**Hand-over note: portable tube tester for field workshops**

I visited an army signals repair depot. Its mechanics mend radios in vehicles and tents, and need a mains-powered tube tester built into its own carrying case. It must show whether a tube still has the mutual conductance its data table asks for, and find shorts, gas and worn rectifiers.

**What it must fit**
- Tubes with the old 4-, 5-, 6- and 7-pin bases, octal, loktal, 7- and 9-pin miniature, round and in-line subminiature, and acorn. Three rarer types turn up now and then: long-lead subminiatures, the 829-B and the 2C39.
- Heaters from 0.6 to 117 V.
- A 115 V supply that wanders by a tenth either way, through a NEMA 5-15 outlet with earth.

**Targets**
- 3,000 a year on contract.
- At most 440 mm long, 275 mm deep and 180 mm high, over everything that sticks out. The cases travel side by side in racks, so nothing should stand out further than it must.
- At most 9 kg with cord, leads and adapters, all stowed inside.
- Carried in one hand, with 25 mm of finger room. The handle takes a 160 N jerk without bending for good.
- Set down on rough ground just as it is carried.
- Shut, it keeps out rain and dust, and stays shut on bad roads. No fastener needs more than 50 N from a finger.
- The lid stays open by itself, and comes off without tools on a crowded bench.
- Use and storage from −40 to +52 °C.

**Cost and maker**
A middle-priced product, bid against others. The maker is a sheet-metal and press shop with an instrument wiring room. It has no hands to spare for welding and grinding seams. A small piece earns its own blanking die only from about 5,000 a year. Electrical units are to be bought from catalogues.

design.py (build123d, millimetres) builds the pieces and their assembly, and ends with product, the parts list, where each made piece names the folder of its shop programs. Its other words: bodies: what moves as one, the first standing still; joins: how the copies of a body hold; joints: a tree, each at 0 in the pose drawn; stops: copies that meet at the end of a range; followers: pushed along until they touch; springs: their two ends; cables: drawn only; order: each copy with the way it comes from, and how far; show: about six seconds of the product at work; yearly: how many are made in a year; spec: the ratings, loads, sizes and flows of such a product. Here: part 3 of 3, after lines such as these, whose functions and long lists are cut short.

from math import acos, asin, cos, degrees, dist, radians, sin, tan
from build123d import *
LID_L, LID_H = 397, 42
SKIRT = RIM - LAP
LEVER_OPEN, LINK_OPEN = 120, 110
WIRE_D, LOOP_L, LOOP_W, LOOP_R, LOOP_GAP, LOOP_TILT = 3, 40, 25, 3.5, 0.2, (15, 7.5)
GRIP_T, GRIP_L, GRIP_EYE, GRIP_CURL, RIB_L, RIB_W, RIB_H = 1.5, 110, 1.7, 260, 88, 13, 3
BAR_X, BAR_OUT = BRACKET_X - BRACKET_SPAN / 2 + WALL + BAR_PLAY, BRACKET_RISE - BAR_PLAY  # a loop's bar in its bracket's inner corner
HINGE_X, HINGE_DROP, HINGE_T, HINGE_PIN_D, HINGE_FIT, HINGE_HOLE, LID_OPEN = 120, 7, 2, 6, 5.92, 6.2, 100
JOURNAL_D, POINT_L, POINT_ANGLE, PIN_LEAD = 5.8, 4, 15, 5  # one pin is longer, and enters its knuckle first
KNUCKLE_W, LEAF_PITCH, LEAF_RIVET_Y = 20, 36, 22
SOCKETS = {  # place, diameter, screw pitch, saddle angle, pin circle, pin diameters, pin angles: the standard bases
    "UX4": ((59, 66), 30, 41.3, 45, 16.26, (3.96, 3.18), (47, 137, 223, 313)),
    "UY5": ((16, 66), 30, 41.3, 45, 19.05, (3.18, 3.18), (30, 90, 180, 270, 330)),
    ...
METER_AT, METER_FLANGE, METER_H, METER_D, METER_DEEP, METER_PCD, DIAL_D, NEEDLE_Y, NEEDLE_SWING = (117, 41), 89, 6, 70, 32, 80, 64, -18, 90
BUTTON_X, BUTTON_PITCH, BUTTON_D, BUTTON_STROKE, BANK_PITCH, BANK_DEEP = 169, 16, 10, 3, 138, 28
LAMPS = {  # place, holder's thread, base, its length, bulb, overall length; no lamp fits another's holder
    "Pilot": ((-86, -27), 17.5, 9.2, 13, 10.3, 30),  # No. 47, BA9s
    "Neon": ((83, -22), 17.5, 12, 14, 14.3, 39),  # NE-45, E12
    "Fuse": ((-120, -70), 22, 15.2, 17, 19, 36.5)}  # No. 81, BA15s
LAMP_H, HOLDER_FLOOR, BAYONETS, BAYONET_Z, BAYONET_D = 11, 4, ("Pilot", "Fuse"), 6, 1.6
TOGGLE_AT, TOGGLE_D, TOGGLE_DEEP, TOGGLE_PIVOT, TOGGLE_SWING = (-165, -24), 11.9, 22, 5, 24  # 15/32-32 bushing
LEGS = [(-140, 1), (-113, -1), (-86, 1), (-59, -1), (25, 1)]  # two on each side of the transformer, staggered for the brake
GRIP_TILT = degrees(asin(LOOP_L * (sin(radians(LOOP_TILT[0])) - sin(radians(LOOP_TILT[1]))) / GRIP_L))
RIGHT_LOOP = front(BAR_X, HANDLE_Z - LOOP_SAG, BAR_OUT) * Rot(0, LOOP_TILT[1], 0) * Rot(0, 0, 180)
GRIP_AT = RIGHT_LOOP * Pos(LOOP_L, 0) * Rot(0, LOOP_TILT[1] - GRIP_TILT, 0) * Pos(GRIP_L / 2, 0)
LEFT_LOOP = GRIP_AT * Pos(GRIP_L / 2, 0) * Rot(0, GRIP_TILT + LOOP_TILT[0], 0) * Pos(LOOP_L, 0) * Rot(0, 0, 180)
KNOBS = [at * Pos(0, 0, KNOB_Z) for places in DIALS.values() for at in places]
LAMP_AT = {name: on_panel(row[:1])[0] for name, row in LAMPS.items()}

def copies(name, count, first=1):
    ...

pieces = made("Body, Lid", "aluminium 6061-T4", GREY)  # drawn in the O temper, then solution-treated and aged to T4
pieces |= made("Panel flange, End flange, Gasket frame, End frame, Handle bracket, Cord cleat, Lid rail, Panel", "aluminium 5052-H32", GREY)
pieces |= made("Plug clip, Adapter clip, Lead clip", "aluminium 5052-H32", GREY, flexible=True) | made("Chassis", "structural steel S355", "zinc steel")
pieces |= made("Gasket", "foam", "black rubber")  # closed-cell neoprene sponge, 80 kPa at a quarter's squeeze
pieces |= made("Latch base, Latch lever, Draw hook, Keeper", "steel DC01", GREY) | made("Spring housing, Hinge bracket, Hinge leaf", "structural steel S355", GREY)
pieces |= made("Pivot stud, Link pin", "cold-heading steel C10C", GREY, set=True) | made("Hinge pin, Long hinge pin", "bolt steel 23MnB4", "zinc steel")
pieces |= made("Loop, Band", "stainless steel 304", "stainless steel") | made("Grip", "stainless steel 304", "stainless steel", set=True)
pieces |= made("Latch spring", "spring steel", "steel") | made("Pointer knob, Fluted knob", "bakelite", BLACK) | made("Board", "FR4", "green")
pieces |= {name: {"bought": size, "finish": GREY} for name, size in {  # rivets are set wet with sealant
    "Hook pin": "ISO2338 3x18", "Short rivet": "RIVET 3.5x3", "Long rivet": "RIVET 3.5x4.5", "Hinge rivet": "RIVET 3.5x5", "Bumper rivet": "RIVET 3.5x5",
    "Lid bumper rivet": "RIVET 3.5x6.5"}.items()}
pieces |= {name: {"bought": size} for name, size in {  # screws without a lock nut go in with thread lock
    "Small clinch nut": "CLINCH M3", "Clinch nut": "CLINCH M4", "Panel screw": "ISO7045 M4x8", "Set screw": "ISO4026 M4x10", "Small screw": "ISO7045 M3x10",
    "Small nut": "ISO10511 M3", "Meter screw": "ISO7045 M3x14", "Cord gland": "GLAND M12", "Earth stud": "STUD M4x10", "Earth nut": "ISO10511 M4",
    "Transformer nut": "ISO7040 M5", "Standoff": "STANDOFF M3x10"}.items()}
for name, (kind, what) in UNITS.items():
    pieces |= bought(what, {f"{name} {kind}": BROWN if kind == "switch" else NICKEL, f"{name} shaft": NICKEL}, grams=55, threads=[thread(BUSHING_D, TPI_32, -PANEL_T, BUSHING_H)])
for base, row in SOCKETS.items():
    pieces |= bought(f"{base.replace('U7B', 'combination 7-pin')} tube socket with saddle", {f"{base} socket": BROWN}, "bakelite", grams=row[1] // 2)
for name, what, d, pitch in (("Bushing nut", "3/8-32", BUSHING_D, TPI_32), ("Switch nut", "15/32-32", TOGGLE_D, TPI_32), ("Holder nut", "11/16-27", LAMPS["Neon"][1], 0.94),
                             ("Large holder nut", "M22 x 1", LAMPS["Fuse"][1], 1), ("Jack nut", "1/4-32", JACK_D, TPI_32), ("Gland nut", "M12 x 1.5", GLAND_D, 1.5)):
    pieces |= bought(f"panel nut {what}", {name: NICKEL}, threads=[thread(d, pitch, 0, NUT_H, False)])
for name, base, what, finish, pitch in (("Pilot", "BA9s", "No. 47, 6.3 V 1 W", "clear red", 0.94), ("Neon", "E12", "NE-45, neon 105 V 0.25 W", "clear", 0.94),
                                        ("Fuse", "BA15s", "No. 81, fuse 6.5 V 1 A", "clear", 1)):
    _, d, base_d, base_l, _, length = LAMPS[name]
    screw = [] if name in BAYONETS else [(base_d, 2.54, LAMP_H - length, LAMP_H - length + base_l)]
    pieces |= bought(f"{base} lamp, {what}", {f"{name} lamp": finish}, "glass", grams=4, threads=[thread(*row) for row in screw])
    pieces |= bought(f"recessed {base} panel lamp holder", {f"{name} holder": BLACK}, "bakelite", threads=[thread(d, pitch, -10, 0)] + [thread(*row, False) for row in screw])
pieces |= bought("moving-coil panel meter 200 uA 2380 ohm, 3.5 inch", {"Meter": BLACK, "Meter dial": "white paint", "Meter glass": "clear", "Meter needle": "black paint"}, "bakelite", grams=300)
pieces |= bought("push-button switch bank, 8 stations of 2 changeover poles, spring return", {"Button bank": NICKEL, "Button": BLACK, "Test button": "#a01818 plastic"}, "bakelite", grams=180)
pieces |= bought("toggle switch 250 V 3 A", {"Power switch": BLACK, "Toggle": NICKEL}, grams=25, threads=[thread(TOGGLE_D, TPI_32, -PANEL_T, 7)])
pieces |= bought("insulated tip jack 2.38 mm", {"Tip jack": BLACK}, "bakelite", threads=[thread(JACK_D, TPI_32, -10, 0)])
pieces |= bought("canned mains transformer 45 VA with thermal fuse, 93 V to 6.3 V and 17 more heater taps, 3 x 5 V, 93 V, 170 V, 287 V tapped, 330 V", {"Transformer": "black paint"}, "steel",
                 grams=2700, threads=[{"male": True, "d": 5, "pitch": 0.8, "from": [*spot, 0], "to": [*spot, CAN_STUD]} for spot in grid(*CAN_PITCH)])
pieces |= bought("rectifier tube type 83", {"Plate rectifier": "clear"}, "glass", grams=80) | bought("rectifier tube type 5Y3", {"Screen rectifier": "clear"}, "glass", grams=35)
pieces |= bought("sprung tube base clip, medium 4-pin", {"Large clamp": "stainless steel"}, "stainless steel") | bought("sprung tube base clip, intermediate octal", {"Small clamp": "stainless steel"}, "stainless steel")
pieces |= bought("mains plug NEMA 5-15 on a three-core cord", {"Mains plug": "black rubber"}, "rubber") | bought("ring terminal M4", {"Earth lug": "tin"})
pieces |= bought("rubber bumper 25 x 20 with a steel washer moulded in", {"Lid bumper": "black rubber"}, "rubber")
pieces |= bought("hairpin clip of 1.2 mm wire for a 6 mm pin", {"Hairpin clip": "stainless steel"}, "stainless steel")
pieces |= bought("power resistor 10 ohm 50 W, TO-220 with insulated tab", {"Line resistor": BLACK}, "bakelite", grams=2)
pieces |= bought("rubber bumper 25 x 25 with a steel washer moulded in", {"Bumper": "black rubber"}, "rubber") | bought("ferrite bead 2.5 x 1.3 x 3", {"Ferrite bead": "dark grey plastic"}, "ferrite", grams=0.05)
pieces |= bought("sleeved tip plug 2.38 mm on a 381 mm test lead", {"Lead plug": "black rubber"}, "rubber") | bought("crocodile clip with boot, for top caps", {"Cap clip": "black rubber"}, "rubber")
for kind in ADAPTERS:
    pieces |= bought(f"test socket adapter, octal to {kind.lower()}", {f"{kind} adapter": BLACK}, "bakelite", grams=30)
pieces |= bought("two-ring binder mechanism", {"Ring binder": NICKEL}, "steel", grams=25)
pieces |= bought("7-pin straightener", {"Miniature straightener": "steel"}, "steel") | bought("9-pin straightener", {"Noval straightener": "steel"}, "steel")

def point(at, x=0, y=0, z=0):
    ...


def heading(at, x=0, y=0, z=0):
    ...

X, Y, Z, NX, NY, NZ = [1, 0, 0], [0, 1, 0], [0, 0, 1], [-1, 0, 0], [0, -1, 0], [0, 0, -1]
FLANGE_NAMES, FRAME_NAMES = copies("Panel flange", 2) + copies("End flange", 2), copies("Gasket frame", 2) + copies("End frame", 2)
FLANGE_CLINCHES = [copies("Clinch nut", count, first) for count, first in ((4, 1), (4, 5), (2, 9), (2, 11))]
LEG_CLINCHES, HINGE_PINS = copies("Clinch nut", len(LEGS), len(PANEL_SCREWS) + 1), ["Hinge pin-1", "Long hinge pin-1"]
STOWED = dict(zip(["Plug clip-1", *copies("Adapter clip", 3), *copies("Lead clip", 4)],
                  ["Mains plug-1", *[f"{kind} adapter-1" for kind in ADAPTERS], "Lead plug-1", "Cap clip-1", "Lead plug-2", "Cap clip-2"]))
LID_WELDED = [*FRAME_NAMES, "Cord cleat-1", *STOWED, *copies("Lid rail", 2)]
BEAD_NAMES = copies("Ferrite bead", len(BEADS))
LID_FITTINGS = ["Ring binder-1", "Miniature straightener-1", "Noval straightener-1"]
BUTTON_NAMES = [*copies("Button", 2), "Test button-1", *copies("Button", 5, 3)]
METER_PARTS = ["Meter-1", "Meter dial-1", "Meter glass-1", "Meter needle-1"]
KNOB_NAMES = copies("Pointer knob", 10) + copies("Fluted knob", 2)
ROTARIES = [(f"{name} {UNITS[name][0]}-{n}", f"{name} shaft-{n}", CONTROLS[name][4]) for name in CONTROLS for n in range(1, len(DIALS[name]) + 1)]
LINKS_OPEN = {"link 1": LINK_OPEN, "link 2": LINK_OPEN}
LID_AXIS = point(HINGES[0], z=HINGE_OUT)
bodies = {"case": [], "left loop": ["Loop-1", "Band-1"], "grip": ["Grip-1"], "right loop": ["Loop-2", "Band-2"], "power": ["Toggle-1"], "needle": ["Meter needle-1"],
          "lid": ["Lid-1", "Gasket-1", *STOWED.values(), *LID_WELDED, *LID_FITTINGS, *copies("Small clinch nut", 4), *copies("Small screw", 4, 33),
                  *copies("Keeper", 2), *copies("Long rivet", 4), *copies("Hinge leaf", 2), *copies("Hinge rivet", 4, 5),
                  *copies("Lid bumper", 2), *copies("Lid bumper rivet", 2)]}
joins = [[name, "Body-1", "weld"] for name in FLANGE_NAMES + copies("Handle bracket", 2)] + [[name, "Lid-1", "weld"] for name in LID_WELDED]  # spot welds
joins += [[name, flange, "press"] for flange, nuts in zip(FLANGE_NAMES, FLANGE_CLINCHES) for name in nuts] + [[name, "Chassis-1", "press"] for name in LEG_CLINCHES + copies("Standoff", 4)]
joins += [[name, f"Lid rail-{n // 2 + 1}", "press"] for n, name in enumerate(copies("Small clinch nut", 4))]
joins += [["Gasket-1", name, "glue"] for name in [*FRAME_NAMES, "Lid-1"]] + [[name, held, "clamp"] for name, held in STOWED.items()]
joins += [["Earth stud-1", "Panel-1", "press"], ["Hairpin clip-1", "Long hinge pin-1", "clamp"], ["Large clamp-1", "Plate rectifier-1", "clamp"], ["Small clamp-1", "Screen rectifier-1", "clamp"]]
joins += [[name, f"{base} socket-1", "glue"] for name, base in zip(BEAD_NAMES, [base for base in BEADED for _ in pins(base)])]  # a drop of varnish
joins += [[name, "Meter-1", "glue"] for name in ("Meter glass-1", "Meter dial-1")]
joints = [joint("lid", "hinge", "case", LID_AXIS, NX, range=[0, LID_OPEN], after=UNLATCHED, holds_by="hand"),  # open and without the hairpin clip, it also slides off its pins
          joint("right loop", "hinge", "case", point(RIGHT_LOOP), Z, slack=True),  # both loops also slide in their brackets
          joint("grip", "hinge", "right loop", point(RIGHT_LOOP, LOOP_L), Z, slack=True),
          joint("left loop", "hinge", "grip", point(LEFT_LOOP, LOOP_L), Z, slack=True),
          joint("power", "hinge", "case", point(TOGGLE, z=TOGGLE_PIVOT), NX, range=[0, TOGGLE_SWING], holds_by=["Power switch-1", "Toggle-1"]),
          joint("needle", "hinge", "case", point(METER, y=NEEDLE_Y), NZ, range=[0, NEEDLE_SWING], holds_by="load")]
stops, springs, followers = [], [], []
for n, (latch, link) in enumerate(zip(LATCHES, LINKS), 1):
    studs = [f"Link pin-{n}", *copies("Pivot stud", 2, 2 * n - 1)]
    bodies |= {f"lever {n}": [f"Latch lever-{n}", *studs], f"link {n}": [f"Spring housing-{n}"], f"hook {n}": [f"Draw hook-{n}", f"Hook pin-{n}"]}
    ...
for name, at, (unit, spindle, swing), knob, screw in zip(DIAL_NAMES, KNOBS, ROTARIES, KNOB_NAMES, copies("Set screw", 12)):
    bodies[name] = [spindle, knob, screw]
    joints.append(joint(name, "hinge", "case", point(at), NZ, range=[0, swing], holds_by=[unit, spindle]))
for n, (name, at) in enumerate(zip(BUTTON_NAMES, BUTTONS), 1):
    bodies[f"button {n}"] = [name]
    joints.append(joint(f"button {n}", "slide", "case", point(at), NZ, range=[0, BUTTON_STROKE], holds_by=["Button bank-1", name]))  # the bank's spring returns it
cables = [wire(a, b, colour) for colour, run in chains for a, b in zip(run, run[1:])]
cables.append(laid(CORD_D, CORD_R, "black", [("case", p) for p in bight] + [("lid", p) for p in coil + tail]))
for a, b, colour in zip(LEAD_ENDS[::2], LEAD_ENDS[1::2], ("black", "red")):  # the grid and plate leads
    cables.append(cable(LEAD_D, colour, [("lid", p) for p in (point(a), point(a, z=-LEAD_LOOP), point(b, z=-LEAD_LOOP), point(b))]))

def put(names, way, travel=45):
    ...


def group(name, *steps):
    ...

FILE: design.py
# Both shells are painted once welded; a jig on the rim sets the angles' depth. The panel is wired and laced before the chassis goes on; its
# tails are then soldered to the transformer, the board's edges and the rectifier sockets, which lie open, and the trimmers are set
order = [put("Body-1", Z), *[step for name, nuts in zip(FLANGE_NAMES, FLANGE_CLINCHES) for step in (group(name, put(name, Z), put(nuts, NZ)), put(f"@{name}", Z))],
         put("Loop-1, Loop-2", NY), {"put": ["Handle bracket-1"], "path": [[-25, 0, 0], [0, -30, 0]]}, put("Handle bracket-2", NY),
         put("Band-1", heading(LEFT_LOOP, 1), 20), put("Band-2", heading(RIGHT_LOOP, 1)), put("Grip-1", heading(GRIP_AT, z=1)),
         put(copies("Bumper", 4), Y), put(copies("Bumper rivet", 4), Y)]
for n in (1, 2):
    order += [group(f"hinge {n}", put(f"Hinge bracket-{n}", Y), put(HINGE_PINS[n - 1], X, 65)), put(f"@hinge {n}", Y), put(copies("Hinge rivet", 2, 2 * n - 1), Y),
              group(f"lever {n}", put(f"Latch base-{n}", NY), put(f"Latch lever-{n}", NY), put(f"Pivot stud-{2 * n - 1}", X, 6), put(f"Pivot stud-{2 * n}", NX, 6)),
              put(f"@lever {n}", NY), put(copies("Short rivet", 2, 2 * n - 1), NY)]

order += [group("chassis", put("Chassis-1", Z), put(LEG_CLINCHES, NZ, 10), put(copies("Standoff", 4), Z, 15), put("UX4 socket-2, Octal socket-2", NX),
                put("Large clamp-1, Small clamp-1", X), put(copies("Small screw", 4, 25), X), put(copies("Small nut", 4, 25), NX, 10), put("Transformer-1", NZ),
                put(copies("Transformer nut", 4), Z, 12), put("Board-1", NZ, 70), put(copies("Small screw", 4, 29), NZ, 15), put("Plate rectifier-1, Screen rectifier-1", X)),
          group("instrument", put("Panel-1", Z), put("Earth stud-1", Z), put("Earth lug-1", NZ), put("Earth nut-1", NZ),
                put([f"{base} socket-1" for base in SOCKETS], NZ), put(BEAD_NAMES[::2], NZ), put(BEAD_NAMES[1::2], NZ),
                put(["Button bank-1", *BUTTON_NAMES], NZ), put(copies("Small screw", 24), Z), put(copies("Small nut", 24), NZ),
                put(METER_PARTS, Z), put(copies("Meter screw", 3), Z), put(copies("Small nut", 3, 29), NZ),
                put("Line resistor-1", NZ), put("Small screw-37", Z), put("Small nut-32", NZ),
                put([*[f"{name} holder-1" for name in LAMPS], *copies("Tip jack", 4)], Z), put([*copies("Holder nut", 2), "Large holder nut-1", *copies("Jack nut", 4)], NZ),
                put("Cord gland-1, Power switch-1, Toggle-1", NZ), *[put([unit, spindle], NZ) for unit, spindle, _ in ROTARIES], put(["Gland nut-1", "Switch nut-1", *copies("Bushing nut", 12)], Z),
                put("@chassis", NZ), put(copies("Panel screw", len(LEGS), 13), Z), put("Neon lamp-1", Z),
                *[put(f"{name} lamp-1", Z) | {"turn": {"at": point(LAMP_AT[name]), "axis": Z, "angle": 90}} for name in BAYONETS],
                *[step for at, knob, screw in zip(KNOBS, KNOB_NAMES, copies("Set screw", 12)) for step in (put(knob, Z), put(screw, heading(at, y=-1), 13))]),
          put("@instrument", Z, 120), put(copies("Panel screw", 12), Z),
          *[group(f"rail {n}", put(f"Lid rail-{n}", Z), put(copies("Small clinch nut", 2, 2 * n - 1), Z)) for n in (1, 2)],
          group("lid", put("Lid-1", Z), put(LID_WELDED[:-2], NZ), put("@rail 1", NZ), put("@rail 2", NZ), put(copies("Keeper", 2), NY), put(copies("Long rivet", 4), NY),
                put(copies("Hinge leaf", 2), Y), put(copies("Hinge rivet", 4, 5), Y), put(copies("Lid bumper", 2), Y), put(copies("Lid bumper rivet", 2), Y), put(LID_FITTINGS, NZ), put(copies("Small screw", 4, 33), NZ), put("Gasket-1", NZ), put(list(STOWED.values()), NZ)),
          {"put": ["@lid"], "turn": {"at": LID_AXIS, "axis": NX, "angle": LID_OPEN}, "path": [[-KNUCKLE_W - POINT_L - PIN_LEAD - 2, 0, 0], [0, 40, 0]]},
          put("Hairpin clip-1", NZ)]
for n in (1, 2):
    order += [group(f"link {n}", put(f"Spring housing-{n}", Z), put(f"Latch spring-{2 * n - 1}", NZ), put(f"Latch spring-{2 * n}", NZ), put(f"Draw hook-{n}", NZ), put(f"Hook pin-{n}", X, 20)),
              {"put": [f"@link {n}"], "path": [[0, 0, 0.9], [0, -1.5, 2], [0, -30, 0]]}, put(f"Link pin-{n}", NX)]

LIFT = degrees(acos((BAR_X - GRIP_L / 2) / LOOP_L))  # the loops' angle when both bars meet their steps
LIFTED = {"right loop": LIFT - LOOP_TILT[1], "grip": LOOP_TILT[1] - LIFT - GRIP_TILT, "left loop": LOOP_TILT[0] - LIFT + GRIP_TILT}

product = {
    "name": "Portable tube tester in a military carrying case", "yearly": 3000,
    "pieces": pieces, "bodies": bodies, "joins": joins, "joints": joints, "stops": stops, "followers": followers, "springs": springs, "cables": cables, "order": order,
    "show": [{"move": LIFTED, "seconds": 0.6}, {"move": dict.fromkeys(LIFTED, 0), "seconds": 0.5},
             {"move": {"lever 1": LEVER_OPEN, "lever 2": LEVER_OPEN}, "seconds": 1.5, "steady": True}, {"move": LINKS_OPEN, "seconds": 0.3},
             {"move": {"lever 1": 0, "lever 2": 0} | LINKS_OPEN, "seconds": 0.5}, {"move": {"lid": LID_OPEN} | LINKS_OPEN, "seconds": 1.3},
             {"move": {"heater volts": 144, "heater A": 60, "heater B": 210, "grid": 150, "plate": 90, "screen": 120, "cathode": 240, "bias": 70, "function": 210, "power": TOGGLE_SWING} | LINKS_OPEN, "seconds": 1},
             {"light": True, "move": {"button 1": BUTTON_STROKE, "needle": 40} | LINKS_OPEN, "seconds": 0.5},
             {"move": {"line adjust": 110, "needle": NEEDLE_SWING / 2} | LINKS_OPEN, "seconds": 0.8}],
    "spec": {"volts": 115, "watts": 45, "celsius": [-40, 52], "size": [LID_L, None, SKIRT + LID_H], "loads": [{"on": "Grip-1", "newtons": 160, "way": NY}]}}
